Visit note: national postal operator, parcel sorting centres

They are renewing the diverters on their sorting lines and will tender for **5,000 AC servo motors a year**, each with a holding brake and position feedback. Gearheads, cables and drives stay, so any bidder's motor must fit them.

**Duty**
- 1.4 N m continuous at 3,000 rpm (440 W); 4.3 N m peak, needed up to 2,400 rpm.
- With power off, the brake holds 2 N m. The held shaft may move 1 degree at most, or parcels jam.
- The belt pulls 350 N sideways at the middle of the key, with 70 N along the shaft. Bearings must last 20,000 h at full speed under that.

**Drive**
- 400 V three-phase; 1.2 A continuous, 4 A peak.
- Brake output 24 V, sagging to 21.6 V, 0.75 A at most.
- Feedback on 5 V: A, B, index and three commutation tracks, each with its complement. The drive also reads a winding thermistor.

**Must fit**
- Spigot 60 j6 x 2.5; four M5 bolts on a 75 mm circle, put in from the motor side.
- Shaft 16 j6 x 36, key 5 x 5 x 32, M5 thread in its end.
- Existing cables: M23 x 1, six-way power and 17-way signal. On some machines both arrive from the front, on others both from the rear.

**Room and mass**
- 80 mm wide, 120 mm high over the cable outlets, 130 mm deep behind the mounting face (outlets turned rearward may stand out further).
- 2.5 kg at most; the motor rides on the diverter.

**Place**
- Up to 40 C, paper dust, hosed down: IP65.

**Service**
- Their depots repair motors themselves. The tender asks that feedback electronics and shaft seal can be changed without cutting or unsoldering a lead.

The designer's answer:

**What the diverter does to the shaft**

1. **Load cases.** The belt pulls 21 mm in front of the mounting face. The bearing centres lie 14.5 and 95 mm behind it, a span of 80.5. The front bearing carries 350 x 116 / 80.5 = 504 N, the rear one 154 N. The shaft sees 350 N x 18.5 mm = 6.5 N m of bending at its 16 mm shoulder, or 16 MPa, and at most about 19 MPa, at the brake hub's keyway (154 N x 31.5 mm = 4.9 N m). C45 is ample: tripled for notches, that is 57 MPa against about 250 in rotating bending. It is chosen for its hardenable seal track and ground seats.

**Four functions in 130 mm**

2. **Order along the shaft: seal, front bearing, rotor, brake, rear bearing, encoder.** The alternative puts the brake behind the rear bearing. The brake takes 20.4 mm, so the span falls to 60 mm and the rear bearing carries 207 N. A 6901 (2.9 kN) then lasts (2900/207)³ million turns, about 15,000 h, which is too short. With the brake inside the span, the body ends at 116 mm.

3. **Bearings.** The front 6004 (9.4 kN) is fixed on both rings. It takes the 70 N and the rear spring's 40 N, which hardly count beside 504 N: (9400/504)³ million turns is 36,000 h. The rear 6901 floats under a 40 N wave spring. Its equivalent load is 0.56 x 154 + 1.95 x 40 = 164 N, which gives about 31,000 h.

4. **A 67 mm body with hollow corners.** The M5 heads sit behind the flange, 37.5 mm from the axis. A plain square body would cover them. Recesses of R10 come in to 33.1 mm and leave a cap head about 0.1 mm once the tube is painted. An extrusion's tolerance exceeds that, so they must go deeper before release. The stator inside is 60 mm across.

5. **Extruded tube between two castings, held by four M4 x 90 screws.** A one-piece cast pot would need draft: 2 degrees over 77.5 mm is 2.7 mm a side to machine away. The extrusion is parallel and brings its screw channels with it. In steel or iron, the roughly 0.46 kg of frame parts would weigh about 1.3 kg and take the motor past 2.5 kg. So the frame is aluminium.

**Torque from one ampere**

6. **Ten poles, twelve teeth, 32 mm of stack.** 1.4 N m in a 36 x 32 mm bore is a shear of T/2V = 21 kPa, reasonable without a fan. Magnets 3 mm thick face 0.8 mm of band and air, so the field is about 1.3 x 3/3.8 = 1.0 T. With 640 turns a phase, 2.12 x 640 x 0.933 x 1.0 x 0.036 x 0.032 gives about 1.5 N m/A. I count on 1.4 hot: 1.0 A continuous, and 3.3 A at peak with saturation.

7. **Separate tooth segments.** A one-piece ring must be needle-wound, and a 2 mm lane for the needle, where these coils stand 0.8 mm apart, costs about a fifth of each slot's winding room. Segments are wound in the open. Resistance is 0.0172 x 59.5 m / 0.0707 mm² = 14.5 ohm a phase, so the loss is 43 W cold and about 60 W hot. With the needle lane it would be about 75 W.

8. **Getting the heat out.** The tube is shrunk on the stator with 0.08 mm of interference, and filled epoxy joins the coil ends to it. Aluminium grows more than steel, so that grip eases when hot; a 2 x 2 x 20 key then holds the torque (143 N at 4.3 N m, or 9 MPa on the tube). In still air the body's 0.036 m² sheds only some 35 W at 80 K; the gearhead must take the rest.

9. **Rotor.** The steel core is pressed on an 18 mm seat, 0.011 to 0.040 tight. With half of the least interference lost to roughness and a friction of 0.12, it still carries about 40 N m. An aramid band keeps the magnets on and leaves a 0.5 mm air gap.

**A brake that fails safe and barely moves**

10. **Springs apply it, 24 V releases it.** Four springs give 183 N on two linings at a 20 mm radius: 2 x 0.4 x 183 x 0.020 = 2.9 N m. The coil of 38.5 ohm draws 0.62 A. Hot and at 21.6 V it should pull about 370 N across the 0.12 mm gap.

11. **Backlash.** The disc floats on a 24 mm square hub with 0.04 mm of play a side, and the armature has 0.05 mm on its spacers. Together: 2 x (0.04/9 + 0.05/24.5) rad = 0.75 degrees. A splined hub would be tighter but needs its own cutter, and the square meets the limit at nominal sizes.

12. **Its own unit.** Ground stainless spacers set the gap before the brake enters the motor, so it can be tested on the bench. 

**Keeping water out and leads whole**

13. **Magnetic encoder.** A magnet on the shaft's end faces a sensor chip on the board; the chip isn't in the model yet. An optical disc would need a clean chamber, which a depot can't offer.

14. **Slanted rear joint.** The connector bases reach from 85 to 111 mm and need one uninterrupted face. The housing's top therefore runs to 112 mm, while its bottom stops at 94 mm and leaves the encoder open to tools. A 1 mm sponge gasket is squeezed to 0.65, with four pads as stops.

15. **Sockets at every break.** Two moulded guides carry phase and thermistor leads past the brake to sockets in the encoder's room. The brake has a socket on its back. Short leads go on to the connectors.

16. **Other seals.** O-rings lie at both tube ends and under the connectors. The FKM shaft seal has its open side outward, against the hose.

**How the pieces are made**
- Flange, rear housing, cover: die-cast A380, then machined at seats, joints, threads and outer faces.
- Tube: 6063-T6, extruded, bored, keyway broached, painted.
- Laminations: stamped M400-50A, 3.84 million a year.
- Insulators, guides, encoder carrier: moulded PBT-GF30.
- Shaft and brake hub: C45, turned, milled, ground. Rotor core and brake yoke: free-cutting steel.
- Armature and end plate: blanked DC01, ground flat.
- Bought: bearings, seals, magnets, wire, linings, swivelling M23 connectors, plugs, screws.

**Order of assembly**
1. Wind twelve segments, close the ring, add separators, thermistor, connection ring, guides and key.
2. Heat the tube to 180 C, drop the stator in, pot it.
3. Build and test the brake with its coil powered.
4. Press the core on the shaft, bond and band the magnets, balance; add hub, brake, rear bearing and rear housing.
5. Guide the rotor in from behind between centres, because the magnets pull sideways. Press on the front end; fit its circlip and the tie screws.
6. Fit wave spring, sensor magnet, earth lead, carrier, connectors and board; plug in; set the encoder's zero.
7. Close the cover; press in the seal; fit the key.

**Service.** Four cover screws, one plug and three board screws free the encoder. For the seal, the key comes out first.

**Check against the brief**
- 1.4 N m at 3,000 rpm within 1.2 A: calculated 1.0 A; to be tested, with the winding estimated at 120 C in 40 C ambient. First work out what heat the gearhead takes.
- 4.3 N m to 2,400 rpm within 4 A: estimated 3.3 A, up to about 2,700 rpm; to be tested.
- Brake 2 N m: 2.9 calculated; friction to be tested.
- Brake supply: 0.62 A, met; release at 21.6 V to be tested.
- Held shaft: 0.75 degrees at nominal sizes. Only 0.02 mm more play a side on the square makes it 1, so hub and disc need tolerances before release; wear of the square to be tested.
- Bearings: 31,000 h at the weaker one, met by calculation; grease life to be tested.
- Flange and shaft interfaces: nominal sizes met; the shaft end still lacks its j6, and bolting stays open until the recesses are deeper. The M5 heads lie close to the tube and in front of the square rear end, so they need an angled key.
- Cables: threads and pin counts met. Both outlets swivel to front or rear, where they lie 28 mm apart; room for the existing cables' nuts is to be tested. The operator must give their diameter and the pin assignment.
- Width 70, height 107.5, depth 116 mm (131.5 with the outlets rearward, as allowed): met.
- Mass: estimated 2.0 kg; to be weighed.
- IP65: to be tested.
- Feedback tracks and thermistor: leads provided, but the encoder board still carries only its socket; signals to be tested. Ask which line count, pole number and thermistor the drive expects.
- Service without cutting or unsoldering: met.

**Weak spots, still open**
- Brake wear can't be adjusted. The gap starts at 0.12 mm, and I expect release to fail near 0.27. How many emergency stops that allows has to be worked out.
- A new encoder board needs its zero set against the back EMF, so the depot needs a test drive. Whether it has one is a question for the operator.
- The potted winding can't be repaired. Would the depots take tube and stator as one spare?

design.py (build123d, millimetres) builds the pieces and their assembly, and ends with product, the parts list, where each made piece names the folder of its shop programs. Its other words: bodies: what moves as one, the first standing still; joins: how the copies of a body hold; joints: a tree, each at 0 in the pose drawn; after: joints that move first; holds_by: the pair that keeps a setting, or hand, or load; stops: copies that meet at the end of a range; springs: their two ends; cables: drawn only; order: each copy with the way it comes from, and how far; show: about six seconds of the product at work; stands: false if it is held, hung or bolted down; mounted: what a wall, door or bench holds; in_place: wound, tied or threaded where it sits; yearly: how many are made in a year; spec: the ratings, loads, sizes and flows of such a product; drives: what moves each axis; tools: tool points with their payload; tolerances: datums, sizes and fits that matter, by piece. Part 1 of 3:

FILE: design.py
"""Brushless AC servo motor, 67 mm frame, with holding brake, magnetic encoder and two swivelling M23 connectors."""

import math

from build123d import *


# Motor coordinates: z runs along the shaft from the mounting face to the rear, y is up. Names that end in _Z are such stations.
FRAME = 67
LEAD_IN = 0.4
REGISTER_PLAY = 0.06  # comes off each register's diameter
CORE_PRESS, HUB_PRESS, BEARING_PRESS = 0.04, 0.02, 0.01  # added to the shaft's seats, which are ground to h6 on that size: under the rotor core, the keyed hub and the bearings
CONTACT_PRESS = 0.03  # comes off a contact's hole in its insert
SHRINK = 0.08  # comes off the stator's seat; a key and the potting hold the stator when heat has eased that grip
GLUE_PLAY = 0.04  # comes off a stem that is bonded in
DRAFT, CAST_R = 2, 1.5  # cored faces and corners of the castings
TAP_DRILL = {2.5: 2.05, 3: 2.5, 4: 3.3, 5: 4.2}
PITCH = {2.5: 0.45, 3: 0.5, 4: 0.7, 5: 0.8}
DRILL_POINT = 140

# Front flange, IEC 60072: spigot 60 j6, four M5 bolts on a circle of 75
FLANGE = 70
FLANGE_T = 7.5
FLANGE_CORNER_D, FLANGE_BLEND = 89, 2
SPIGOT_D, SPIGOT_L, SPIGOT_CHAMFER = 60, 2.5, 0.8
BOLT_PCD, BOLT_HOLE, BOLT_SINK = 75, 5.8, 6.4
TIE_X, TIE_Y = 30, 17
TIE_HOLE, TIE_BORE, TIE_SEAT_Z = 4.5, 7.5, 4.5
TIE_L, TIE_THREAD, TIE_DRILL = 90, 11, 12.2
TIES = [(sx * TIE_X, sy * TIE_Y) for sx in (1, -1) for sy in (1, -1)]
AXIS_HEIGHT = FLANGE / 2

# Shaft seal DIN 3760, bearings and what locates them
SEAL_D, SEAL_W, SEAL_Z = 47, 7, -1.5
SEAL_LIP = 2  # behind the seal's open face
FRONT_BEARING, FRONT_BEARING_Z = (20, 42, 12), 8.5  # 6004
REAR_BEARING, REAR_BEARING_Z = (12, 24, 6), 92  # 6901
FRONT_RING_D, REAR_RING_D = 27, 15.8  # the inner rings
BORE_CLIP = dict(groove=44.5, slot=1.85, t=1.75, lug=5.9, width=4.1, hole=2.5, gap=7.1)  # DIN 472 42
FRONT_CLIP = dict(groove=19, slot=1.3, t=1.2, lug=4, width=2.6, hole=2, gap=3.6)  # DIN 471 20
REAR_CLIP = dict(groove=11.5, slot=1.1, t=1, lug=3.3, width=1.8, hole=1.7, gap=3.3)  # DIN 471 12
WAVE_D, WAVE_BORE, WAVE_T, WAVE_H = 23.7, 19.5, 0.3, 1.4  # at its working height, where it presses with 40 N
FRONT_SEAT_END_Z = FRONT_BEARING_Z + FRONT_BEARING[2]
REAR_SEAT_END_Z = REAR_BEARING_Z + REAR_BEARING[2]
NOSE_D, NOSE_BORE, NOSE_Z = 48, 36, 22  # the flange's bearing boss
TROUGH_D, TROUGH_Z, TROUGH_R, TROUGH_DRAFT = 56, 7, 0.8, 3  # cored between that boss and the register

# Housing tube; the register at each of its ends carries an O-ring 59 x 1.5 in a closed groove
HOUSING_Z = 85
TUBE_L = HOUSING_Z - FLANGE_T
LOBE_R = FRAME / 2 - TIE_X
RECESS_R = 10  # clears the heads of the M5 bolts
RECESS_AT = (TIE_X + TIE_Y) / 2 + math.sqrt(((RECESS_R + LOBE_R) ** 2 - (TIE_X - TIE_Y) ** 2 / 2) / 2)
TUBE_FRONT_BORE, TIE_CHANNEL = 59, 4.5  # the channels stay as extruded, ISO 273 medium for M4
REGISTER_D, REGISTER_L, O_RING_RAMP = 62, 5, 20
O_RING_CORD, O_RING_GROOVE_D, O_RING_GROOVE_W = 1.5, 59.7, 2
REAR_REGISTER_L = 4.4  # ends 0.6 behind the brake's pole face, so that the armature lands on the yoke alone
FRONT_O_RING_Z, REAR_O_RING_Z = FLANGE_T + REGISTER_L / 2, HOUSING_Z - REAR_REGISTER_L / 2
RATING_LABEL, SIDE_LABEL, LABEL_Z, LABEL_T = (29, 62), (23, 56), 9, 0.2

# Rear housing and cover
END_Z, JOINT_Z, JOINT_SLANT = 116, 103.5, 15
BLOCK_R, JOINT_GAP, EDGE_BREAK = 1.5, 0.65, 0.5
GASKET_T, STOP_PAD_D = 1, 5  # the cover is screwed down on four pads, and so squeezes the sponge by a third
FLOOR_Z, BOSS_Z, BOSS_D, LUG_D = 95, 101, 33, 7
ROOM_W, ROOM_TOP, ROOM_BOTTOM, ROOM_R = 51, 26, -29.5, 8  # the encoder's room
WELL_Z, WELL_X, WELL_Y = 88, 24.5, 22.8  # the thick corners are cored down to there
WELLS = {6: [(WELL_X, WELL_Y), (-WELL_X, WELL_Y), (-22.4, -23.4)], 4: [(-15, -27.2), (17.7, -27.2)], 3: [(24.6, -18.6)]}  # by diameter; two flank the earth screw
BAY_W, BAY_H, COVER_BAY_H, BAY_R = 59, 23, 28, 1.6  # its side bays, where the stator's plugs stand
COVER_WALL, COVER_SCREW_AT, COVER_HOLE, COVER_SINK = 2.5, 29, 3.4, 6.8
COVER_SCREW_L = {COVER_SCREW_AT: 10, -COVER_SCREW_AT: 25}  # upper and lower pair
COVER_SCREWS = [(sx * COVER_SCREW_AT, y) for y in COVER_SCREW_L for sx in (1, -1)]
TONGUE_T, TONGUE_H, TONGUE_L, TONGUE_PLAY = 1.3, 1.8, 22, 0.5
EARTH_AT, EARTH_Z, EARTH_TURN, EARTH_PAD = (21, -22.5), 95.8, 87, (6.5, 2, 8)  # the pad's diameter and height as cast, and its spot face
TERMINAL_T, TERMINAL_BARREL, TERMINAL_REACH, EARTH_SCREW_L = 0.75, 3.3, 9, 6
LOCK_WASHER = (6.2, 3.1, 0.8)  # DIN 127 B M3, pressed flat
THREAD_RUN_ON, DRILL_RUN_ON = 0.8, 1.6  # past the tip of a small screw

# Shaft; its end is 16 x 36 with a DIN 6885 key and an M5 centre hole
SHAFT_D, SHAFT_L, SHOULDER_Z, TIP_CHAMFER, ROOT_R = 16, 36, -SPIGOT_L, 1, 0.6
TIP_Z = SHOULDER_Z - SHAFT_L
TRACK_D, TRACK_CONE_D, TRACK_CONE = 19.8, 17.7, 30  # DIN 3760: a cone leads the lip on, and the bearing passes over the track without touching it
KEY_W, KEY_L, KEY_DEPTH, KEY_SET_BACK = 5, 32, 3, 1.5
KEYWAY_W = KEY_W - 0.02  # P9
KEY_Z = TIP_Z + KEY_SET_BACK + KEY_L / 2
CENTRE_THREAD, CENTRE_DRILL, CENTRE_SINK = 13.5, 17, 6.4  # depths
COLLAR_D, CORE_SEAT_D, HUB_SEAT_D, NECK_D = 25, 18, 15, 14.4
HUB_Z, HUB_L, HUB_KEY_L, HUB_KEYWAY = 63, 13, 12, 2.3
NECK_Z, SHAFT_END_Z = 76.5, 100.8
HOLDER_STEM_D, HOLDER_STEM_L, HOLDER_D, HOLDER_H, HOLDER_DRILL = 5, 6, 10, 3.5, 9
SENSOR_MAGNET = (6, 2.5)

# Stator: twelve wound segments, each drawn with its tooth on +y
TEETH, STATOR_D, STATOR_BORE = 12, 60, 36
STACK_Z, LAMINATION_T, LAMINATIONS = 29.5, 0.5, 64
STACK_L = LAMINATIONS * LAMINATION_T
STACK_END_Z = STACK_Z + STACK_L
TOOTH_W, YOKE_Y, ROOT_Y, SHOE_W, SHOE_Y, SLOT_R = 4.8, 26.45, 18.9, 7.2, 18.3, 0.4
RIB_AT, RIB_R, NOTCH_W, NOTCH_Y = 28.7, 0.5, 2.05, 28.55  # the notch in the back takes the insulators' pegs, and in one segment the key
STATOR_KEY, STATOR_KEYWAY_X = (2, 2, 20), 30.8  # DIN 6885 B
LINER_T, LINER_CUFF, LINER_SEAM, LINER_GAP = 0.25, 2, 0.2, 0.1  # it stands out of the stack by its cuff, and its lips close over the coil
SEPARATOR, SEPARATOR_T, SEPARATOR_R, SEPARATOR_ANGLES = (8.6, 42), 0.18, 22.9, range(45, 360, 60)  # in the six slots where two phases meet
INSULATOR_H, INSULATOR_WALL, SADDLE_H, SADDLE_R, POST_SPAN, POST_GAP = 6.8, 1, 2.5, 0.5, 10.4, 3
INSULATOR_Y, LIP, PEG = (18.25, 29.4), (3.8, 0.9, 3), (1.9, 0.8, 2)
COIL_Y, COIL_GAP = (19.2, 26.1), 0.4  # inner and outer layer, and the gap to the segment's edge
TAIL_R, TAIL_ANGLE, TAIL_D, TAIL_HOLE = 21.9, 7.5, 0.6, 0.8
RING_D, RING_BORE, BOARD_T = 61, 37, 1.6
RING_Z = STACK_END_Z + INSULATOR_H
LEAD_HOLE, LEAD_X, LEAD_PITCH = 1.1, 28.5, 4  # outside the posts that carry the ring: phases on +x, thermistor on -x
POTTING_Z = (22.5, 71)
# A triple thermistor: one sleeved bead lies between two coil ends of each phase
THERMISTOR, THERMISTOR_R, THERMISTOR_H, THERMISTOR_TILT, THERMISTOR_ANGLES = (2.8, 6), 20.5, 4.7, 5, (135, 195, 255)

# Rotor: ten poles, each on a flat of the core
POLES, CORE_AF, CORE_Z, CORE_COLLAR = 10, 28.3, 27, (31, 1.5)
MAGNET_W, MAGNET_T, MAGNET_EDGE, MAGNET_L, MAGNET_BOND, BAND_T = 9.1, 3, 2.2, 34, 0.05, 0.3
MAGNET_Z, CORE_L = CORE_Z + CORE_COLLAR[1], CORE_COLLAR[1] + MAGNET_L

# Spring-applied brake, a unit of its own. Its springs press 183 N on two linings at a radius of 20, which holds 2.9 N m at a friction of 0.4; it is rated at 2.
# At 130 C and 21.6 V the coil pulls 370 N across the new gap, and still lifts the armature when wear has doubled that gap.
YOKE_D, YOKE_BORE, YOKE_L, YOKE_RECESS, YOKE_PLAY = 54, 16, 12, (25, 0.5), 0.1
BRAKE_COIL_D, BRAKE_COIL_BORE, BRAKE_COIL_ROOM, BRAKE_COIL_L = 42, 29, 8.4, 8.1
BRAKE_PCD, FIXING_HOLE, FIXING_SEAT, FIXING_SEAT_Z, FIXING_SCREW_L = 48, 3.4, 6.5, 94.5, 8
DOWEL, DOWEL_ANGLE, DOWEL_DEPTH, DOWEL_DRILL, DOWEL_HOLE = (2, 6), 300, 3.5, (1.85, 4.5), 2.1
BRAKE_LEAD_HOLE, BRAKE_LEAD_R, BRAKE_LEAD_ANGLE = 3, 19.4, 60
SPRINGS, SPRING_D, SPRING_WIRE, SPRING_COILS, SPRING_FREE, SPRING_POCKET = 4, 4, 0.8, 8, 13.5, (4.2, 10.5)
AIR_GAP, ARMATURE_D, ARMATURE_T, ARMATURE_HOLE = 0.12, 58, 3.3, 4.1
SPACER_PCD, SPACER_D, SPACER_BORE, SPACER_SEAT, BRAKE_SCREW_L = 49, 4, 2.6, (4.05, 2.5), 16
END_PLATE_D, END_PLATE_BORE, END_PLATE_T, EAR_R, END_PLATE_HOLE, END_PLATE_SINK = 46, 35, 2, 4, 2.7, 5.7
DISC_D, DISC_WEB, DISC_COLLAR, LINING_BORE, LINING_T = 44, 1.4, (34, 4.8), 36, 0.8
HUB_AF, HUB_R, HUB_STEM, HUB_CHAMFER = 24, 3, (28, 5), 1
HUB_PLAY = 0.04  # with the armature's play on its spacers, the braked shaft has 0.75 degrees of backlash
YOKE_Z = REAR_BEARING_Z - YOKE_L
ARMATURE_Z = YOKE_Z - AIR_GAP - ARMATURE_T
DISC_Z = ARMATURE_Z - LINING_T - DISC_WEB
END_PLATE_Z = DISC_Z - LINING_T - END_PLATE_T
SPACER_L = YOKE_Z + SPACER_SEAT[1] - END_PLATE_Z - END_PLATE_T
SPRING_L = SPRING_POCKET[1] + AIR_GAP

# Two stiff guides carry the stator's leads past the brake to keyed sockets in the encoder's room; the brake has its socket on its back
PHASE_WIRE, EARTH_WIRE, BRAKE_WIRE, THERMISTOR_WIRE, SIGNAL_WIRE = 1.4, 1.6, 1.1, 0.9, 0.8  # over their PTFE
GUIDE_X, GUIDE, GUIDE_GROOVE, GUIDE_CHEEK, GUIDE_DRAFT = 25.5, (4, 14.6), (2.5, 2.4), 1.4, 0.5
GUIDE_PEG, GUIDE_PEG_Y, GUIDE_PEG_HOLE = 1.6, 12, 1.8
WINDOW, BRAKE_WINDOW, WINDOW_R = (4.4, 17.6), (4.6, 10), 2.1
LEAD_SOCKET_Z, LEAD_SOCKET_T, LEAD_SOCKET_H, LEAD_SOCKET_WALL, PLUG_HEAD = 95.5, 3.6, 5.5, 0.7, 3
STATOR_SOCKET_W, BRAKE_SOCKET_W, BRAKE_PITCH = 12.2, 7, 2.5

# Encoder
CARRIER_D, CARRIER_T, CARRIER_BORE, CARRIER_PCD, CARRIER_HOLE, CARRIER_SCREW_L = 45, 2, 20, 39, 3.4, 8
POST_D, POST_HOLE, BOARD_Z = 5, 1.8, 106.4
BOARD_D, BOARD_TOP, BOARD_HOLE = 46, 14, 2.4
SOCKET, SOCKET_AT, SOCKET_PITCH, PLUG_OUT = (20.75, 4.05, 4.25), (-2, 5.5), 1.25, 2  # JST GH, 14 ways
LATCH_Y, LATCH_L, LATCH_W, LATCH_H = 1, 1.2, 3, 0.35

# Connectors, M23 x 1 to size 1, on bases with holes on a square of 19.8; each is drawn upright, with its mouth toward -y
CONNECTOR_X, CONNECTOR_Z = 14, 98
CONNECTOR_HOLE = 15
POWER_TURN, SIGNAL_TURN = -17, -11
BASE, BASE_T, BASE_R, BASE_HOLES, BASE_HOLE, BASE_SCREW_L = 26, 3.8, 2.5, 19.8, 2.7, 8
DOME_D, DOME_FOOT, DOME_H, SCALLOP_D = 25, 30, 9.5, 6
SWIVEL_GAP, NECK_OD = 1, 23.5
SWIVEL_D, SWIVEL_BORE = 18, 15
BARREL_H, BARREL_D = 26.5, 23.2
HOOD_W, HOOD_FLAT, HOOD_BEVEL, HOOD_FRONT, HOOD_BACK_R, HOOD_BLEND = 25, 9.5, (8.6, 9.8), 16.5, 13, 2
HOOD_SEAM, SEAM_KNEE, SEAM_SLOPE, HOOD_SKIRT = 26, -1, 48, 20  # the seam runs level to its knee, and falls from there to the hood's skirt
LATCH_WINDOW, LATCH_WINDOW_Y = (3.6, 1.6, 1.5), -12.8
COLLAR_L, GLAND_L, THREAD_D, SHELL_BORE = 2, 1.6, 23, 20  # the thread takes the coupling nut of the drive's cable
THREAD_PITCH, THREAD_DEPTH, THREAD_TURNS = 1, 0.5, 6  # its turns are drawn as rings
POWER_MOUTH, POWER_NOSE_D, POWER_NOSE_L, SIGNAL_MOUTH = 33.5, 21.4, 6, 31.5
FLUTE_D, FLUTE_X, FLUTE_Y, FLUTE_LIP = 5, 11.7, -7, 0.8
INSERT_FACE, INSERT_BACK = 20.5, 11
INSERT_BEAD = (20.8, 0, 1.5, 20.7)  # holds the insert in its shell: diameter, bore, length and start
POWER_PINS, SIGNAL_PINS = (2, 21), (1, 19)  # diameter and length
SNAP_WIRE, SNAP_H = 1, 5  # the ring that keeps the swivel in its base


def polar(radius, angle):
    return radius * math.cos(math.radians(angle)), radius * math.sin(math.radians(angle))


def joint_z(y, side=0):
    """Station of the slanting joint at height y: side -1 is the housing's face, 1 the cover's."""
    return JOINT_Z + y * math.tan(math.radians(JOINT_SLANT)) + side * JOINT_GAP / 2 / math.cos(math.radians(JOINT_SLANT))


def joint_plane(side, shift=0):
    return Plane((0, 0, joint_z(0, side) + shift), (1, 0, 0), (0, *polar(1, 90 + JOINT_SLANT)))


def turned(points):
    """The solid that an outline of (diameter, z) points sweeps about z."""
    with BuildPart(mode=Mode.PRIVATE) as solid:
        with BuildSketch(Plane.XZ):
            with BuildLine():
                Polyline(*[(d / 2, z) for d, z in points], close=True)
            make_face()
        revolve(axis=Axis.Z)
    return solid.part


def tube(outside, inside, length, start=0):
    return turned([(inside, start), (outside, start), (outside, start + length), (inside, start + length)])


def drill_point(d):
    return d / 2 / math.tan(math.radians(DRILL_POINT / 2))


def tapped(size, thread, drill, above=0):
    """A blind tapped hole from z = 0 toward +z; above is for a slanting face."""
    core = TAP_DRILL[size]
    return turned([(0, -above), (size, -above), (size, thread), (core, thread), (core, drill), (0, drill + drill_point(core))])


BRAKE_SCREWS = [polar(SPACER_PCD / 2, a) for a in (90, 210, 330)]
FIXING_SCREWS = [polar(BRAKE_PCD / 2, a) for a in (30, 150, 270)]
BRAKE_SPRINGS = [polar(BRAKE_PCD / 2, 360 / SPRINGS * (k + 0.5)) for k in range(SPRINGS)]
DOWEL_AT, BRAKE_LEAD_AT = polar(BRAKE_PCD / 2, DOWEL_ANGLE), polar(BRAKE_LEAD_R, BRAKE_LEAD_ANGLE)
BRAKE_GRIP, FIXING_GRIP = BRAKE_SCREW_L - END_PLATE_T - SPACER_L, FIXING_SCREW_L - FIXING_SEAT_Z + REAR_BEARING_Z  # how far each screw goes into the yoke
CARRIER_SCREWS = [polar(CARRIER_PCD / 2, a) for a in (90, 210, 330)]
BOARD_SCREWS = [polar(CARRIER_PCD / 2, a) for a in (30, 150, 270)]
BASE_SCREWS = [(sx * BASE_HOLES / 2, sy * BASE_HOLES / 2) for sx in (1, -1) for sy in (1, -1)]
TOP_SCREWS = [(side * CONNECTOR_X + x, CONNECTOR_Z + y) for side in (1, -1) for x, y in BASE_SCREWS]
TOP_THREAD, TOP_DRILL = BASE_SCREW_L - BASE_T + 0.7, BASE_SCREW_L - BASE_T + 1.4
SEGMENT_TURNS = [360 / TEETH * k for k in range(TEETH)]
TAILS = [polar(TAIL_R, a + side * TAIL_ANGLE) for a in SEGMENT_TURNS for side in (1, -1)]
PHASE_HOLES, THERMISTOR_HOLES = [(LEAD_X, way * LEAD_PITCH) for way in (-1, 0, 1)], [(-LEAD_X, way * LEAD_PITCH) for way in (1, -1)]
GUIDE_TURNS = (0, 180)
GUIDE_PEGS = [(sx * GUIDE_X, sy * GUIDE_PEG_Y) for sx in (1, -1) for sy in (1, -1)]


def flange_outline():
    with BuildSketch(mode=Mode.PRIVATE) as outline:
        Rectangle(FLANGE, FLANGE)
        Circle(FLANGE_CORNER_D / 2, mode=Mode.INTERSECT)
        fillet(outline.vertices(), FLANGE_BLEND)
    return outline.sketch


def o_ring_groove(z):
    return tube(REGISTER_D, O_RING_GROOVE_D, O_RING_GROOVE_W, z - O_RING_GROOVE_W / 2)


def flange_trough():
    """The room that the die leaves round the bearing boss, open to the rear."""
    lean = lambda z, angle: 2 * z * math.tan(math.radians(angle))
    top, register_z = NOSE_Z + 1, FLANGE_T + REGISTER_L
    corners = [(NOSE_D + lean(NOSE_Z - top, DRAFT), top, 0), (NOSE_D + lean(NOSE_Z - TROUGH_Z, DRAFT), TROUGH_Z, TROUGH_R),
               (TROUGH_D + lean(TROUGH_Z - register_z, TROUGH_DRAFT), TROUGH_Z, TROUGH_R), (TROUGH_D + lean(top - register_z, TROUGH_DRAFT), top, 0)]
    with BuildPart(mode=Mode.PRIVATE) as trough:
        with BuildSketch(Plane.XZ):
            add(rounded_polygon([(d / 2, z, r) for d, z, r in corners]))
        revolve(axis=Axis.Z)
    return trough.part


def make_front_flange():
    register, register_z, seat, c = REGISTER_D - REGISTER_PLAY, FLANGE_T + REGISTER_L, FRONT_BEARING[1], LEAD_IN
    groove_z, seal_floor = FRONT_BEARING_Z - BORE_CLIP["slot"], SEAL_Z + SEAL_W
    with BuildPart() as flange:
        extrude(flange_outline(), amount=FLANGE_T)
        chamfer(flange.faces().sort_by(Axis.Z)[0].edges(), LEAD_IN)
        add(turned([(0, -SPIGOT_L), (SPIGOT_D - 2 * SPIGOT_CHAMFER, -SPIGOT_L), (SPIGOT_D, SPIGOT_CHAMFER - SPIGOT_L), (SPIGOT_D, 0), (0, 0)]))
        add(turned([(0, FLANGE_T), (register, FLANGE_T), (register, register_z - c), (register - 2 * c, register_z), (0, register_z)]))
        add(tube(TROUGH_D - 2, 0, NOSE_Z))
        add(flange_trough(), mode=Mode.SUBTRACT)
        add(o_ring_groove(FRONT_O_RING_Z), mode=Mode.SUBTRACT)
        # seal seat, bearing seat with its circlip groove, and the shoulder
        add(turned([(0, -SPIGOT_L), (SEAL_D + 2 * c, -SPIGOT_L), (SEAL_D, c - SPIGOT_L), (SEAL_D, seal_floor), (seat + 2 * c, seal_floor), (seat, seal_floor + c),
                    (seat, groove_z), (BORE_CLIP["groove"], groove_z), (BORE_CLIP["groove"], FRONT_BEARING_Z), (seat, FRONT_BEARING_Z),
                    (seat, FRONT_SEAT_END_Z), (NOSE_BORE, FRONT_SEAT_END_Z), (NOSE_BORE, NOSE_Z), (0, NOSE_Z)]), mode=Mode.SUBTRACT)
        with Locations(Plane.XY.rotated((180, 0, 0))):
            with PolarLocations(BOLT_PCD / 2, 4, 45):
                CounterSinkHole(BOLT_HOLE / 2, BOLT_SINK / 2, counter_sink_angle=90)
            with Locations(*TIES):
                CounterBoreHole(TIE_HOLE / 2, TIE_BORE / 2, TIE_SEAT_Z)
    return flange.part


def tube_outline():
    """Four flats between eight round lobes, with a recess at each corner."""
    lobe = Vector(TIE_X, TIE_Y)
    meet = lobe + (Vector(RECESS_AT, RECESS_AT) - lobe).normalized() * LOBE_R
    with BuildSketch(mode=Mode.PRIVATE) as outline:
        with BuildLine():
            for quarter in range(4):
                a, b, c, d, e = [Vector(p).rotate(Axis.Z, 90 * quarter) for p in ((FRAME / 2, -TIE_Y), (FRAME / 2, TIE_Y), meet, (meet.Y, meet.X), (TIE_Y, FRAME / 2))]
                Line(a, b)
                RadiusArc(b, c, -LOBE_R)
                RadiusArc(c, d, RECESS_R)
                RadiusArc(d, e, -LOBE_R)
        make_face()
    return outline.sketch


def tube_bore():
    """(diameter, z) through the tube: ramp for the O-ring, front register, the stator's shoulder and seat, rear register, ramp."""
    mouth, ramp, seat = REGISTER_D + 2 * LEAD_IN, LEAD_IN / math.tan(math.radians(O_RING_RAMP)), STATOR_D - SHRINK
    shoulder, end = STACK_Z - FLANGE_T, STACK_END_Z - FLANGE_T
    return [(mouth, 0), (REGISTER_D, ramp), (REGISTER_D, REGISTER_L + 1), (TUBE_FRONT_BORE, REGISTER_L + 2.5), (TUBE_FRONT_BORE, shoulder),
            (seat, shoulder), (seat, end), (REGISTER_D, end + 2), (REGISTER_D, TUBE_L - ramp), (mouth, TUBE_L)]


def make_housing_tube():
    with BuildPart() as housing:
        with BuildSketch():
            add(tube_outline())
            with Locations(*TIES):
                Circle(TIE_CHANNEL / 2, mode=Mode.SUBTRACT)
        extrude(amount=TUBE_L)
        add(turned([(0, 0), *tube_bore(), (0, TUBE_L)]), mode=Mode.SUBTRACT)
        Box(STATOR_KEYWAY_X, STATOR_KEY[1], TUBE_L, align=(Align.MIN, Align.CENTER, Align.MIN), mode=Mode.SUBTRACT)
    return housing.part


def room_outline(bay, grow=0):
    """The encoder's room, as it lies on its floor."""
    with BuildSketch(mode=Mode.PRIVATE) as outline:
        with Locations((0, (ROOM_TOP + ROOM_BOTTOM) / 2)):
            RectangleRounded(ROOM_W + 2 * grow, ROOM_TOP - ROOM_BOTTOM + 2 * grow, ROOM_R + grow)
        RectangleRounded(BAY_W + 2 * grow, bay + 2 * grow, BAY_R + grow)
        fillet([v for v in outline.vertices() if abs(abs(v.Y) - bay / 2 - grow) < 0.01 and abs(abs(v.X) - ROOM_W / 2 - grow) < 0.01], BAY_R - grow)
    return outline.sketch


def guide_ways(further=0):
    """The two windows for the lead guides; drawn further outward, they are notches."""
    with BuildSketch(mode=Mode.PRIVATE) as outline:
        with PolarLocations(GUIDE_X + further / 2, len(GUIDE_TURNS)):
            RectangleRounded(WINDOW[0] + further, WINDOW[1], WINDOW_R)
    return outline.sketch


def brake_socket_way(further=0):
    with BuildSketch(mode=Mode.PRIVATE) as outline:
        with PolarLocations(BRAKE_LEAD_R + further / 2, 1, BRAKE_LEAD_ANGLE):
            RectangleRounded(BRAKE_WINDOW[0] + further, BRAKE_WINDOW[1], WINDOW_R)
    return outline.sketch


def cored_room(floor_z, mouth_z, bay=BAY_H):
    """The room that a die half leaves, widening from its floor to its mouth."""
    with BuildPart(mode=Mode.PRIVATE) as room:
        with BuildSketch(Plane.XY.offset(mouth_z)):
            add(room_outline(bay, abs(mouth_z - floor_z) * math.tan(math.radians(DRAFT))))
        extrude(amount=floor_z - mouth_z, taper=DRAFT)
        fillet(room.faces().filter_by(Plane.XY).sort_by_distance((0, 0, floor_z))[0].edges(), CAST_R)
    return room.part


def corner_wells():
    """Fingers of the same die half, which thin the corners beside the brake's pocket."""
    depth = END_Z - WELL_Z
    with BuildPart(mode=Mode.PRIVATE) as wells:
        for d, spots in WELLS.items():
            with Locations(*[(x, y, WELL_Z) for x, y in spots]):
                Cone(d / 2, d / 2 + depth * math.tan(math.radians(DRAFT)), depth, align=(Align.CENTER, Align.CENTER, Align.MIN))
        fillet(wells.edges().group_by(Axis.Z)[0], CAST_R)
    return wells.part


def housing_bosses(stock=0):
    """The bearing boss with three lugs for the encoder carrier, and the pad for the earth terminal."""
    with BuildPart(mode=Mode.PRIVATE) as bosses:
        with BuildSketch(Plane.XY.offset(FLOOR_Z)) as boss:
            Circle(BOSS_D / 2)
            for spot in map(Vector, CARRIER_SCREWS):
                SlotCenterPoint(spot - spot.normalized() * LUG_D / 2, spot, LUG_D)
            fillet([v for v in boss.vertices() if abs(math.hypot(v.X, v.Y) - BOSS_D / 2) < 0.01], 2)
        extrude(amount=BOSS_Z - FLOOR_Z + stock, taper=DRAFT)
        with BuildSketch(Plane.XY.offset(FLOOR_Z)):
            with Locations(EARTH_AT):
                Circle(EARTH_PAD[0] / 2)
        extrude(amount=EARTH_PAD[1], taper=DRAFT)
        with Locations((0, 0, FLOOR_Z)):
            Box(FRAME - 4, -2 * ROOM_BOTTOM, 1, align=(Align.CENTER, Align.CENTER, Align.MAX))
        fillet(bosses.faces().filter_by(Plane.XY).sort_by(Axis.Z)[1].inner_wires().edges(), CAST_R)
    return bosses.part


GASKET_STRETCH = 1 / math.cos(math.radians(JOINT_SLANT))
STOP_PADS = [(x, y * GASKET_STRETCH) for x, y in COVER_SCREWS]  # in the plane of the joint
CONNECTOR_HOLE_DEPTH = FRAME / 2 - ROOM_TOP + 0.5


def make_rear_housing():
    register, register_z, pocket, seat, c = REGISTER_D - REGISTER_PLAY, HOUSING_Z - REAR_REGISTER_L, YOKE_D + YOKE_PLAY, REAR_BEARING[1], LEAD_IN
    with BuildPart() as housing:
        with BuildSketch(Plane.XY.offset(HOUSING_Z)):
            RectangleRounded(FRAME, FRAME, BLOCK_R)
        extrude(amount=END_Z - HOUSING_Z)
        split(bisect_by=joint_plane(-1), keep=Keep.BOTTOM)
        with BuildSketch(joint_plane(0)):
            with Locations(*STOP_PADS):
                Circle(STOP_PAD_D / 2)
        extrude(amount=JOINT_GAP / 2, both=True)
        add(cored_room(FLOOR_Z, END_Z), mode=Mode.SUBTRACT)
        add(housing_bosses())
        add(corner_wells(), mode=Mode.SUBTRACT)
        add(turned([(0, register_z), (register - 2 * c, register_z), (register, register_z + c), (register, HOUSING_Z), (0, HOUSING_Z)]))
        add(o_ring_groove(REAR_O_RING_Z), mode=Mode.SUBTRACT)
        # the brake's pocket and the bearing seat
        add(turned([(0, register_z), (pocket + 2 * c, register_z), (pocket, register_z + c), (pocket, REAR_BEARING_Z), (seat + 2 * c, REAR_BEARING_Z), (seat, REAR_BEARING_Z + c),
                    (seat, BOSS_Z - c), (seat + 2 * c, BOSS_Z), (0, BOSS_Z)]), mode=Mode.SUBTRACT)
        with BuildSketch(Plane.XY.offset(register_z)):
            add(guide_ways())
            add(brake_socket_way())
            with Locations(DOWEL_AT):
                Circle(DOWEL_HOLE / 2)
        extrude(amount=FLOOR_Z + CAST_R - register_z, mode=Mode.SUBTRACT)
        with Locations(*[(x, y, HOUSING_Z) for x, y in TIES]):
            add(tapped(4, TIE_THREAD, TIE_DRILL), mode=Mode.SUBTRACT)
        with Locations(*[(x, y, FIXING_SEAT_Z + CAST_R) for x, y in FIXING_SCREWS]):
            CounterBoreHole(FIXING_HOLE / 2, FIXING_SEAT / 2, CAST_R, FIXING_SCREW_L)
        with Locations(EARTH_AT):
            add(tube(EARTH_PAD[2], 0, EARTH_PAD[1], EARTH_Z), mode=Mode.SUBTRACT)
        for (x, y), face, grip in rear_holes():
            add(Pos(x, y, face) * Rot(180, 0, 0) * tapped(3, grip + THREAD_RUN_ON, grip + DRILL_RUN_ON, 1), mode=Mode.SUBTRACT)
        for x, z in TOP_SCREWS:
            add(Pos(x, FRAME / 2, z) * Rot(90, 0, 0) * tapped(2.5, TOP_THREAD, TOP_DRILL), mode=Mode.SUBTRACT)
        with BuildSketch(Plane.XZ.offset(-FRAME / 2)):
            with Locations((CONNECTOR_X, CONNECTOR_Z), (-CONNECTOR_X, CONNECTOR_Z)):
                Circle(CONNECTOR_HOLE / 2)
        extrude(amount=CONNECTOR_HOLE_DEPTH, mode=Mode.SUBTRACT)
    return housing.part


def rear_holes():
    """The M3 holes that are tapped from the rear: place, face, and how far the screw goes in."""
    cover = [((x, y), joint_z(y, 1), joint_z(y, 1) - END_Z + COVER_SCREW_L[y]) for x, y in COVER_SCREWS]
    return [*cover, *[(at, BOSS_Z, CARRIER_SCREW_L - CARRIER_T) for at in CARRIER_SCREWS], (EARTH_AT, EARTH_Z, EARTH_SCREW_L - TERMINAL_T)]


TONGUE_X = BAY_W / 2 - TONGUE_PLAY


def cover_blank(stock=0):
    """A tray with two tongues that locate it in the housing's bays; stock is what the casting has on its outside and on its joint face."""
    floor_z, face = END_Z - COVER_WALL, joint_plane(1, -stock)
    with BuildPart(mode=Mode.PRIVATE) as cover:
        with BuildSketch(Plane.XY.offset(HOUSING_Z + REGISTER_L)):
            RectangleRounded(FRAME + 4.4 * stock, FRAME + 4.4 * stock, BLOCK_R + 2.2 * stock)
        extrude(amount=END_Z + stock - HOUSING_Z - REGISTER_L, taper=DRAFT / 2 if stock else 0)
        split(bisect_by=face, keep=Keep.TOP)
        add(cover_room(), mode=Mode.SUBTRACT)
        for turn in GUIDE_TURNS:
            at = polar(TONGUE_X, turn)
            with BuildPart(mode=Mode.PRIVATE) as tongue:
                with BuildSketch(Plane.XY.offset(floor_z)):
                    with Locations(Location(at, turn)):
                        Rectangle(2 * TONGUE_T + 0.8, TONGUE_L)
                extrude(amount=FLOOR_Z - floor_z, taper=DRAFT)
                with Locations(Location((*at, floor_z), (0, 0, turn))):
                    Box(2 * TONGUE_T + 3, TONGUE_L + 3, 1, align=(Align.CENTER, Align.CENTER, Align.MIN))
                fillet(tongue.faces().filter_by(Plane.XY).sort_by(Axis.Z)[1].inner_wires().edges(), 0.8)
                split(bisect_by=joint_plane(1, -TONGUE_H), keep=Keep.TOP)
                with BuildPart(mode=Mode.SUBTRACT):
                    with Locations(Location((*at, JOINT_Z), (0, 0, turn))):
                        Box(2 * TONGUE_T, 2 * TONGUE_L, FRAME, align=(Align.MIN, Align.CENTER, Align.CENTER))
                    split(bisect_by=face, keep=Keep.BOTTOM)
            add(tongue.part)
    return cover.part


def cover_room():
    return cored_room(END_Z - COVER_WALL, REAR_BEARING_Z, COVER_BAY_H)


def make_rear_cover():
    with BuildPart() as cover:
        add(cover_blank())
        chamfer(cover.faces().sort_by(Axis.Z)[-1].edges(), EDGE_BREAK)
        with Locations(*[(x, y, END_Z) for x, y in COVER_SCREWS]):
            CounterSinkHole(COVER_HOLE / 2, COVER_SINK / 2, counter_sink_angle=90)
    return cover.part


GASKET = (FRAME - 0.3, (FRAME - 0.4) * GASKET_STRETCH)
GASKET_HOLE = STOP_PAD_D + 0.3
GASKET_CORNERS = [(ROOM_W / 2 + 0.3, ROOM_BOTTOM - 0.1, ROOM_R), (ROOM_W / 2 + 0.3, -BAY_H / 2 - 0.5, 1.5), (BAY_W / 2 + 0.4, -BAY_H / 2 - 0.5, 1.5),
                  (BAY_W / 2 + 0.4, BAY_H / 2 + 0.5, 1.5), (ROOM_W / 2 + 0.7, BAY_H / 2 + 0.5, 1.5), (ROOM_W / 2 + 0.7, ROOM_TOP + 0.7, 4)]
GASKET_OPENING = [(side * x, y * GASKET_STRETCH, r) for side in (1, -1) for x, y, r in GASKET_CORNERS[::side]]


def rounded_polygon(corners):
    """An outline through (x, y, corner radius) points."""
    with BuildSketch(mode=Mode.PRIVATE) as outline:
        Polygon(*[(x, y) for x, y, r in corners], align=None)
        for x, y, r in corners:
            if r:
                fillet(outline.vertices().sort_by_distance((x, y, 0))[0], r)
    return outline.sketch


def make_cover_gasket():
    with BuildPart() as gasket:
        with BuildSketch():
            RectangleRounded(*GASKET, BLOCK_R)
            add(rounded_polygon(GASKET_OPENING), mode=Mode.SUBTRACT)
            with Locations(*STOP_PADS):
                Circle(GASKET_HOLE / 2, mode=Mode.SUBTRACT)
        extrude(amount=GASKET_T)
    return gasket.part


def label(size):
    with BuildPart() as film:
        with BuildSketch():
            RectangleRounded(*size, 1.5)
        extrude(amount=LABEL_T)
    return film.part


def make_rating_label():
    return label(RATING_LABEL)


def make_side_label():
    return label(SIDE_LABEL)


# The shaft from its tip to its rear end: diameter, and the station at which each step ends
SHAFT_STEPS = [(SHAFT_D, SHOULDER_Z), (TRACK_D, SEAL_Z + SEAL_W), (FRONT_BEARING[0] + BEARING_PRESS, FRONT_SEAT_END_Z), (COLLAR_D, CORE_Z), (CORE_SEAT_D + CORE_PRESS, HUB_Z),
               (HUB_SEAT_D + HUB_PRESS, NECK_Z), (NECK_D, REAR_BEARING_Z), (REAR_BEARING[0] + BEARING_PRESS, SHAFT_END_Z)]
TRACK_Z = SHOULDER_Z + (TRACK_D - TRACK_CONE_D) / 2 / math.tan(math.radians(TRACK_CONE))
SHAFT_GROOVES = [(FRONT_CLIP["groove"], FRONT_BEARING_Z - FRONT_CLIP["slot"], FRONT_CLIP["slot"]), (REAR_CLIP["groove"], REAR_SEAT_END_Z, REAR_CLIP["slot"])]
SHAFT_KEYWAYS = [(KEY_Z, KEY_L, SHAFT_D / 2 - KEY_DEPTH), (HUB_Z + HUB_L / 2, HUB_KEY_L, HUB_SEAT_D / 2 - KEY_DEPTH)]


def shaft_outline():
    """(diameter, z) along the shaft, with a lead-in on the outer corner of each step."""
    points = [(SHAFT_D - 2 * TIP_CHAMFER, TIP_Z), (SHAFT_D, TIP_Z + TIP_CHAMFER), (SHAFT_D, SHOULDER_Z), (TRACK_CONE_D, SHOULDER_Z), (TRACK_D, TRACK_Z)]
    for (d, z), (then, _) in zip(SHAFT_STEPS[1:], SHAFT_STEPS[2:] + [(0, 0)]):
        c = min(LEAD_IN, abs(then - d) / 2)
        points += [(d, z), (then - 2 * c, z), (then, z + c)] if then > d else [(d, z - c), (d - 2 * c, z), (then, z)]
    return [p for p, q in zip(points, points[1:]) if math.dist(p, q) > 0.01]


def make_shaft():
    with BuildPart() as shaft:
        add(turned([(0, TIP_Z), *shaft_outline(), (0, SHAFT_END_Z)]))
        fillet(shaft.edges().filter_by_position(Axis.Z, SHOULDER_Z - 0.01, SHOULDER_Z + 0.01).filter_by(GeomType.CIRCLE).sort_by(SortBy.RADIUS)[0], ROOT_R)
        for d, z, width in SHAFT_GROOVES:
            add(tube(COLLAR_D, d, width, z), mode=Mode.SUBTRACT)
        for z, length, floor in SHAFT_KEYWAYS:
            with BuildSketch(Plane.XZ.offset(-floor)):
                with Locations((0, z)):
                    SlotOverall(length, KEYWAY_W, rotation=90)
            extrude(amount=-KEY_W, mode=Mode.SUBTRACT)
        add(Pos(0, 0, TIP_Z) * tapped(5, CENTRE_THREAD, CENTRE_DRILL), mode=Mode.SUBTRACT)
        add(turned([(0, TIP_Z), (CENTRE_SINK, TIP_Z), (0, TIP_Z + CENTRE_SINK / 2 / math.tan(math.radians(30)))]), mode=Mode.SUBTRACT)
        end, d = SHAFT_END_Z, HOLDER_STEM_D
        add(turned([(0, end), (d + 1, end), (d, end - 0.87), (d, end - HOLDER_DRILL + 1), (d - 0.2, end - HOLDER_DRILL + 1), (d - 0.2, end - HOLDER_DRILL),
                    (0, end - HOLDER_DRILL - drill_point(d - 0.2))]), mode=Mode.SUBTRACT)
    return shaft.part


def sleeve(outside, inside, length, c=LEAD_IN):
    """A ring with all four edges chamfered."""
    return turned([(inside + 2 * c, 0), (outside - 2 * c, 0), (outside, c), (outside, length - c), (outside - 2 * c, length), (inside + 2 * c, length), (inside, length - c), (inside, c)])


def core_outline():
    with BuildSketch(mode=Mode.PRIVATE) as outline:
        RegularPolygon(CORE_AF / 2, POLES, major_radius=False, rotation=180 / POLES)
    return outline.sketch


def lead_in_bore(d, length, c=LEAD_IN):
    return turned([(0, 0), (d + 2 * c, 0), (d, c), (d, length - c), (d + 2 * c, length), (0, length)])


def make_rotor_core():
    """Each magnet fills a flat from edge to edge, and stands against the collar. The two end faces are the lands where the rotor is drilled to balance it."""
    with BuildPart() as core:
        extrude(core_outline(), amount=CORE_L)
        add(tube(CORE_COLLAR[0], 0, CORE_COLLAR[1]))
        add(lead_in_bore(CORE_SEAT_D, CORE_L), mode=Mode.SUBTRACT)
    return core.part


MAGNET_X = CORE_AF / 2 + MAGNET_BOND


def make_rotor_magnet():
    """A loaf on +x, thinner at its edges against cogging."""
    edge, half = MAGNET_X + MAGNET_EDGE, MAGNET_W / 2
    with BuildPart() as magnet:
        with BuildSketch():
            with BuildLine():
                Polyline((edge, half), (MAGNET_X, half), (MAGNET_X, -half), (edge, -half))
                ThreePointArc((edge, -half), (MAGNET_X + MAGNET_T, 0), (edge, half))
            make_face()
        extrude(amount=MAGNET_L)
    return magnet.part


def make_reverse_rotor_magnet():
    """The same loaf, with its south pole outward."""
    return make_rotor_magnet()


def make_rotor_band():
    return tube(2 * (MAGNET_X + MAGNET_T + BAND_T), 2 * (MAGNET_X + MAGNET_T), MAGNET_L)


def make_magnet_holder():
    stem, (d, h), c = HOLDER_STEM_D - GLUE_PLAY, SENSOR_MAGNET, 0.3
    return turned([(0, -HOLDER_STEM_L), (stem - 2 * c, -HOLDER_STEM_L), (stem, c - HOLDER_STEM_L), (stem, 0), (HOLDER_D, 0), (HOLDER_D, HOLDER_H - c),
                   (HOLDER_D - 2 * c, HOLDER_H), (d + 0.05, HOLDER_H), (d + 0.05, HOLDER_H - h), (0, HOLDER_H - h)])


def make_sensor_magnet():
    with BuildPart() as magnet:
        Cylinder(SENSOR_MAGNET[0] / 2, SENSOR_MAGNET[1], align=(Align.CENTER, Align.CENTER, Align.MIN))
        chamfer(magnet.edges().filter_by(GeomType.CIRCLE), 0.2)
    return magnet.part


HALF_SEGMENT = 180 / TEETH


def edge_x(y, gap=0):
    """The segment's edge at height y, or a line that keeps a gap from it."""
    return y * math.tan(math.radians(HALF_SEGMENT)) - gap / math.cos(math.radians(HALF_SEGMENT))


def lamination_outline():
    """A T with a rib on one edge of its yoke, a groove in the other, and a notch in its back."""
    flank = [(edge_x(YOKE_Y), YOKE_Y, 0), (TOOTH_W / 2, YOKE_Y, SLOT_R), (TOOTH_W / 2, ROOT_Y, SLOT_R), (SHOE_W / 2, SHOE_Y, 0), (SHOE_W / 2, STATOR_BORE / 2 - 1, 0)]
    corners = [(*polar(STATOR_D, 90 + HALF_SEGMENT), 0), *[(-x, y, r) for x, y, r in flank], *flank[::-1], (*polar(STATOR_D, 90 - HALF_SEGMENT), 0)]
    with BuildSketch(mode=Mode.PRIVATE) as outline:
        add(rounded_polygon(corners))
        Circle(STATOR_D / 2, mode=Mode.INTERSECT)
        Circle(STATOR_BORE / 2, mode=Mode.SUBTRACT)
        with Locations(polar(RIB_AT, 90 + HALF_SEGMENT)):
            Circle(RIB_R - 0.02)
        with Locations(polar(RIB_AT, 90 - HALF_SEGMENT)):
            Circle(RIB_R, mode=Mode.SUBTRACT)
        with Locations((0, NOTCH_Y + NOTCH_W)):
            RectangleRounded(NOTCH_W, 2 * NOTCH_W, 0.25, mode=Mode.SUBTRACT)
    return outline.sketch


def make_lamination():
    with BuildPart() as lamination:
        extrude(lamination_outline(), amount=LAMINATION_T)
    return lamination.part


def make_stator_key():
    with BuildPart() as key:
        Box(*STATOR_KEY, align=(Align.MAX, Align.CENTER, Align.CENTER))
        chamfer(key.edges().filter_by(Axis.Z), 0.15)
    return key.part


LINER_L = STACK_L + 2 * LINER_CUFF


def slot_corners(gap):
    """Round half a slot: from the segment's edge along the back of the shoe, the tooth and the yoke, and to that edge again."""
    slope = (ROOT_Y - SHOE_Y) / (SHOE_W - TOOTH_W) * 2
    y = (ROOT_Y + slope * (TOOTH_W / 2 - edge_x(0, gap))) / (1 + slope * edge_x(1))
    return [Vector(edge_x(y, gap), y), Vector(TOOTH_W / 2, ROOT_Y), Vector(TOOTH_W / 2, YOKE_Y), Vector(edge_x(YOKE_Y, gap), YOKE_Y)]


def half_slot(inset=0):
    """The room for one side of a coil: the liner's outer face, or one that lies inset from it."""
    with BuildSketch(mode=Mode.PRIVATE) as room:
        Polygon(*slot_corners(LINER_GAP)[::-1], align=None)
        fillet(room.vertices(), SLOT_R)
        offset(amount=-inset)
    return room.sketch


def make_slot_liner():
    """Creased aramid paper that wraps one side of a coil; its lips are held open for winding, and close over the wire."""
    shoe, *_, yoke = slot_corners(LINER_GAP)
    with BuildPart() as liner:
        with BuildSketch():
            add(half_slot())
            add(half_slot(LINER_T), mode=Mode.SUBTRACT)
            with Locations((shoe + yoke) / 2):
                Rectangle(4 * LINER_T, LINER_SEAM, rotation=-HALF_SEGMENT, mode=Mode.SUBTRACT)
        extrude(amount=LINER_L)
    return liner.part


def make_phase_separator():
    with BuildPart() as paper:
        with BuildSketch():
            RectangleRounded(*SEPARATOR, 1)
        extrude(amount=SEPARATOR_T)
    return paper.part


COIL_BORE = TOOTH_W + 2 * LINER_T


def make_end_insulator():
    """A saddle for the wire between two outer posts and an inner lip, with a peg that goes into the stack's notch. The liners' cuffs lap its flanks."""
    (inner, outer), back = INSULATOR_Y, YOKE_Y + INSULATOR_WALL
    with BuildPart() as insulator:
        with BuildSketch(Plane.XZ.offset(-inner)) as saddle:
            Rectangle(TOOTH_W, SADDLE_H, align=(Align.CENTER, Align.MIN))
            fillet(saddle.vertices().group_by(Axis.Y)[-1], SADDLE_R)
        extrude(amount=inner - back)
        with BuildSketch():
            Polygon(*[(side * x, y) for side in (1, -1) for x, y in [(POST_SPAN / 2, YOKE_Y), (POST_SPAN / 2, back), (POST_GAP / 2, outer)][::side]], align=None)
        extrude(amount=INSULATOR_WALL)
        with BuildSketch(Plane.XY.offset(INSULATOR_WALL)):
            with Locations((0, YOKE_Y + INSULATOR_WALL / 2)):
                with GridLocations((POST_SPAN + POST_GAP) / 2, 0, 2, 1):
                    Rectangle((POST_SPAN - POST_GAP) / 2, INSULATOR_WALL)
        extrude(amount=INSULATOR_H - INSULATOR_WALL, taper=0.6)
        with BuildSketch(Plane.XY.offset(SADDLE_H)):
            with Locations((0, inner)):
                Rectangle(*LIP[:2], align=(Align.CENTER, Align.MIN))
        extrude(amount=LIP[2], taper=0.6)
        with Locations((0, outer)):
            Box(*PEG, align=(Align.CENTER, Align.MAX, Align.MAX))
    return insulator.part


def coil_build(y):
    return edge_x(y) - COIL_GAP - COIL_BORE / 2


def coil_outside():
    """All that a coil takes up, with the two tails that rise through the connection ring."""
    with BuildPart(mode=Mode.PRIVATE) as coil:
        for y in COIL_Y:
            build = coil_build(y)
            with BuildSketch(Plane((0, y, STACK_L / 2), (1, 0, 0), (0, -1, 0))):
                RectangleRounded(COIL_BORE + 2 * build, STACK_L + 2 * (SADDLE_H + build), SADDLE_R + build)
        loft(ruled=True)
        with BuildSketch(Plane.XY.offset(STACK_L + SADDLE_H + 1)):
            with Locations(*[polar(TAIL_R, 90 + side * TAIL_ANGLE) for side in (1, -1)]):
                Circle(TAIL_D / 2)
        extrude(amount=INSULATOR_H - SADDLE_H + BOARD_T - 0.6)
    return coil.part


def make_stator_coil():
    """160 turns of 0.3 wire, more in the outer layers; with their enamel they fill 75 % of their room."""
    with BuildPart() as coil:
        add(coil_outside())
        with BuildSketch(Plane((0, 0, STACK_L / 2), (1, 0, 0), (0, -1, 0))):
            RectangleRounded(COIL_BORE, STACK_L + 2 * SADDLE_H, SADDLE_R)
        extrude(amount=-STATOR_D / 2, mode=Mode.SUBTRACT)
    return coil.part


def make_connection_ring():
    with BuildPart() as ring:
        with BuildSketch():
            Circle(RING_D / 2)
            Circle(RING_BORE / 2, mode=Mode.SUBTRACT)
            for d, spots in ((TAIL_HOLE, TAILS), (LEAD_HOLE, PHASE_HOLES + THERMISTOR_HOLES), (GUIDE_PEG_HOLE, GUIDE_PEGS)):
                with Locations(*spots):
                    Circle(d / 2, mode=Mode.SUBTRACT)
        extrude(amount=BOARD_T)
    return ring.part


def make_thermistor():
    """One bead in its insulating sleeves; its leads leave at +z."""
    with BuildPart() as bead:
        Cylinder(THERMISTOR[0] / 2, THERMISTOR[1], align=(Align.CENTER, Align.CENTER, Align.MIN))
        fillet(bead.edges().sort_by(Axis.Z)[0], 1)
    return bead.part

def make_lead_guide():
    """A grooved post on a pegged foot; two cheeks at its top hold a socket. It stands on the connection ring, with its grooves toward +x."""
    foot, top = POTTING_Z[1] - RING_Z - BOARD_T, LEAD_SOCKET_Z - POTTING_Z[1]
    with BuildPart() as guide:
        with BuildSketch():
            SlotCenterToCenter(2 * GUIDE_PEG_Y, GUIDE[0], rotation=90)
        extrude(amount=foot)
        with BuildSketch(Plane.XY.offset(foot)):
            Rectangle(*GUIDE)
            with Locations(*[(GUIDE[0] / 2, y) for _, y in PHASE_HOLES]):
                Rectangle(*GUIDE_GROOVE, align=(Align.MAX, Align.CENTER), mode=Mode.SUBTRACT)
        extrude(amount=top, taper=GUIDE_DRAFT)
        with BuildSketch(Plane.XY.offset(foot)):
            with GridLocations(0, GUIDE[1] - GUIDE_CHEEK, 1, 2):
                Rectangle(GUIDE[0], GUIDE_CHEEK)
        extrude(amount=top + LEAD_SOCKET_H, taper=GUIDE_DRAFT)
        chamfer(guide.edges().group_by(Axis.Z)[-1].filter_by(Axis.Y), 0.8)
        with GridLocations(0, 2 * GUIDE_PEG_Y, 1, 2):
            Cylinder(GUIDE_PEG / 2, BOARD_T, align=(Align.CENTER, Align.CENTER, Align.MAX))
    return guide.part


def plug_nose(width, key):
    """The part of a lead's plug that goes into its socket; key is the side on which one corner is cut off."""
    x, y = LEAD_SOCKET_T / 2 - LEAD_SOCKET_WALL, width / 2 - LEAD_SOCKET_WALL
    with BuildPart(mode=Mode.PRIVATE) as nose:
        with BuildSketch(Plane.XY.offset(1)) as section:
            Rectangle(2 * x, 2 * y)
            chamfer(section.vertices().sort_by_distance((-x, key * y, 0))[0], 0.8)
        extrude(amount=LEAD_SOCKET_H - 1)
    return nose.part


def lead_socket(width, key):
    with BuildPart() as socket:
        Box(LEAD_SOCKET_T, width, LEAD_SOCKET_H, align=(Align.CENTER, Align.CENTER, Align.MIN))
        add(plug_nose(width, key), mode=Mode.SUBTRACT)
        with Locations((0, 0, LEAD_SOCKET_H - LATCH_L)):
            Box(LEAD_SOCKET_T, LATCH_W + 0.2, LATCH_L + 0.1, align=(Align.MIN, Align.CENTER, Align.MAX), mode=Mode.SUBTRACT)
    return socket.part


def lead_plug(width, key):
    x, z = LEAD_SOCKET_T / 2 - LEAD_SOCKET_WALL, LEAD_SOCKET_H - LATCH_L
    with BuildPart() as plug:
        add(plug_nose(width, key))
        with Locations((0, 0, LEAD_SOCKET_H)):
            Box(LEAD_SOCKET_T, width, PLUG_HEAD, align=(Align.CENTER, Align.CENTER, Align.MIN))
        with BuildSketch(Plane.XZ):
            Polygon((x, z - LATCH_L), (x + LATCH_H, z), (x, z), align=None)
        extrude(amount=LATCH_W / 2, both=True)
    return plug.part


# Where the stator's pieces lie, in motor coordinates
INSULATOR_PLACES = [Pos(0, 0, z) * Rot(0, 0, a) * Rot(0, tilt, 0) for a in SEGMENT_TURNS for z, tilt in ((STACK_Z, 180), (STACK_END_Z, 0))]
LINER_PLACES = [Pos(0, 0, z) * Rot(0, 0, a) * Rot(0, tilt, 0) for a in SEGMENT_TURNS for z, tilt in ((STACK_END_Z + LINER_CUFF, 180), (STACK_Z - LINER_CUFF, 0))]
COIL_PLACES = [Pos(0, 0, STACK_Z) * Rot(0, 0, a) for a in SEGMENT_TURNS]
SEPARATOR_PLACES = [Rot(0, 0, a) * Pos(SEPARATOR_R, SEPARATOR_T / 2, STACK_Z + STACK_L / 2) * Rot(90, 0, 0) for a in SEPARATOR_ANGLES]
THERMISTOR_PLACES = [Rot(0, 0, a) * Pos(THERMISTOR_R, 0, STACK_END_Z + THERMISTOR_H) * Rot(0, 90 - THERMISTOR_TILT, 0) for a in THERMISTOR_ANGLES]
GUIDE_PLACES = [Rot(0, 0, a) * Pos(GUIDE_X, 0, RING_Z + BOARD_T) for a in GUIDE_TURNS]
STATOR_KEY_PLACE = Pos(STATOR_KEYWAY_X, 0, STACK_Z + STACK_L / 2)


def make_stator_potting():
    """Resin, cast under vacuum between the tube and a mandrel: it seals the coil ends, the ring and the slots' mouths, and leads their heat to the tube."""
    (front, rear), seat = POTTING_Z, [(d, z + FLANGE_T) for d, z in tube_bore()[4:8]]
    shoe, root, _, yoke = slot_corners(0)
    with BuildPart() as resin:
        add(turned([(STATOR_BORE, front), (TUBE_FRONT_BORE, front), *seat, (REGISTER_D, rear), (STATOR_BORE, rear)]))
        add(tube(REGISTER_D, 2 * COIL_Y[1], STACK_L, STACK_Z), mode=Mode.SUBTRACT)
        with Locations((STATOR_KEYWAY_X, 0, front)):
            Box(STATOR_KEYWAY_X - INSULATOR_Y[1], STATOR_KEY[1], STACK_END_Z + 2 - front, align=(Align.MAX, Align.CENTER, Align.MIN))
        with Locations(STATOR_KEY_PLACE):
            Box(*STATOR_KEY, align=(Align.MAX, Align.CENTER, Align.CENTER), mode=Mode.SUBTRACT)
        with Locations((0, 0, STACK_Z)):
            with PolarLocations(STATOR_BORE / 2, TEETH):
                Box(2 * (ROOT_Y - SHOE_Y + 1), SHOE_W, STACK_L, align=(Align.CENTER, Align.CENTER, Align.MIN), mode=Mode.SUBTRACT)
        # the resin between the wires in the slots is left to the coils
        with BuildSketch(Plane.XY.offset(STACK_Z - LINER_CUFF)):
            Polygon(*[yoke.rotate(Axis.Z, a) for a in SEGMENT_TURNS], align=None)
            Polygon(*[p.rotate(Axis.Z, a) for a in SEGMENT_TURNS for p in (shoe, root, Vector(-root.X, root.Y))], align=None, mode=Mode.SUBTRACT)
        extrude(amount=LINER_L, mode=Mode.SUBTRACT)
        with Locations(*GUIDE_PEGS):
            add(tube(GUIDE_PEG_HOLE, 0, BOARD_T, RING_Z), mode=Mode.SUBTRACT)
        add(tube(RING_D, RING_BORE, BOARD_T, RING_Z), mode=Mode.SUBTRACT)
        for piece, places in ((coil_outside(), COIL_PLACES), (make_end_insulator(), INSULATOR_PLACES), (make_phase_separator(), SEPARATOR_PLACES),
                              (make_thermistor(), THERMISTOR_PLACES), (make_lead_guide(), GUIDE_PLACES)):
            with Locations(*places):
                add(piece, mode=Mode.SUBTRACT)
    return resin.part


def make_brake_yoke():
    """The pole face is at z = 0. The brake's own screws go in from there, and those that fix it to the housing from the back."""
    c, (recess, deep), (seat, sunk) = LEAD_IN, YOKE_RECESS, SPACER_SEAT
    with BuildPart() as yoke:
        add(turned([(YOKE_BORE, 0), (YOKE_D, 0), (YOKE_D, YOKE_L - c), (YOKE_D - 2 * c, YOKE_L), (recess, YOKE_L), (recess, YOKE_L - deep), (YOKE_BORE, YOKE_L - deep)]))
        add(tube(BRAKE_COIL_D, BRAKE_COIL_BORE, BRAKE_COIL_ROOM), mode=Mode.SUBTRACT)
        extrude(guide_ways(WINDOW[0]), amount=YOKE_L, mode=Mode.SUBTRACT)
        with Locations(*BRAKE_SPRINGS):
            Hole(SPRING_POCKET[0] / 2, SPRING_POCKET[1])
        with Locations(*[(x, y, sunk) for x, y in BRAKE_SCREWS]):
            add(tube(seat, 0, sunk, -sunk), mode=Mode.SUBTRACT)
            add(tapped(2.5, BRAKE_GRIP + THREAD_RUN_ON, BRAKE_GRIP + DRILL_RUN_ON), mode=Mode.SUBTRACT)
        for x, y in FIXING_SCREWS:
            add(Pos(x, y, YOKE_L) * Rot(180, 0, 0) * tapped(3, FIXING_GRIP + THREAD_RUN_ON, FIXING_GRIP + DRILL_RUN_ON), mode=Mode.SUBTRACT)
        with Locations((*DOWEL_AT, YOKE_L)):
            Hole(DOWEL[0] / 2, DOWEL_DEPTH)
            Hole(DOWEL_DRILL[0] / 2, DOWEL_DRILL[1])
        with Locations(BRAKE_LEAD_AT):
            Hole(BRAKE_LEAD_HOLE / 2)
    return yoke.part


def make_brake_coil():
    return tube(BRAKE_COIL_D - 0.3, BRAKE_COIL_BORE + 0.3, BRAKE_COIL_L)


def make_brake_dowel():
    with BuildPart() as pin:
        Cylinder(DOWEL[0] / 2, DOWEL[1], align=(Align.CENTER, Align.CENTER, Align.MIN))
        chamfer(pin.edges().filter_by(GeomType.CIRCLE), 0.3)
    return pin.part


def make_brake_spring():
    return tube(SPRING_D, SPRING_D - 2 * SPRING_WIRE, SPRING_L)


def armature_outline():
    with BuildSketch(mode=Mode.PRIVATE) as outline:
        Circle(ARMATURE_D / 2)
        add(guide_ways(WINDOW[0]), mode=Mode.SUBTRACT)
        fillet([v for v in outline.vertices() if abs(Vector(v).length - ARMATURE_D / 2) < 0.01], 1)
    return outline.sketch
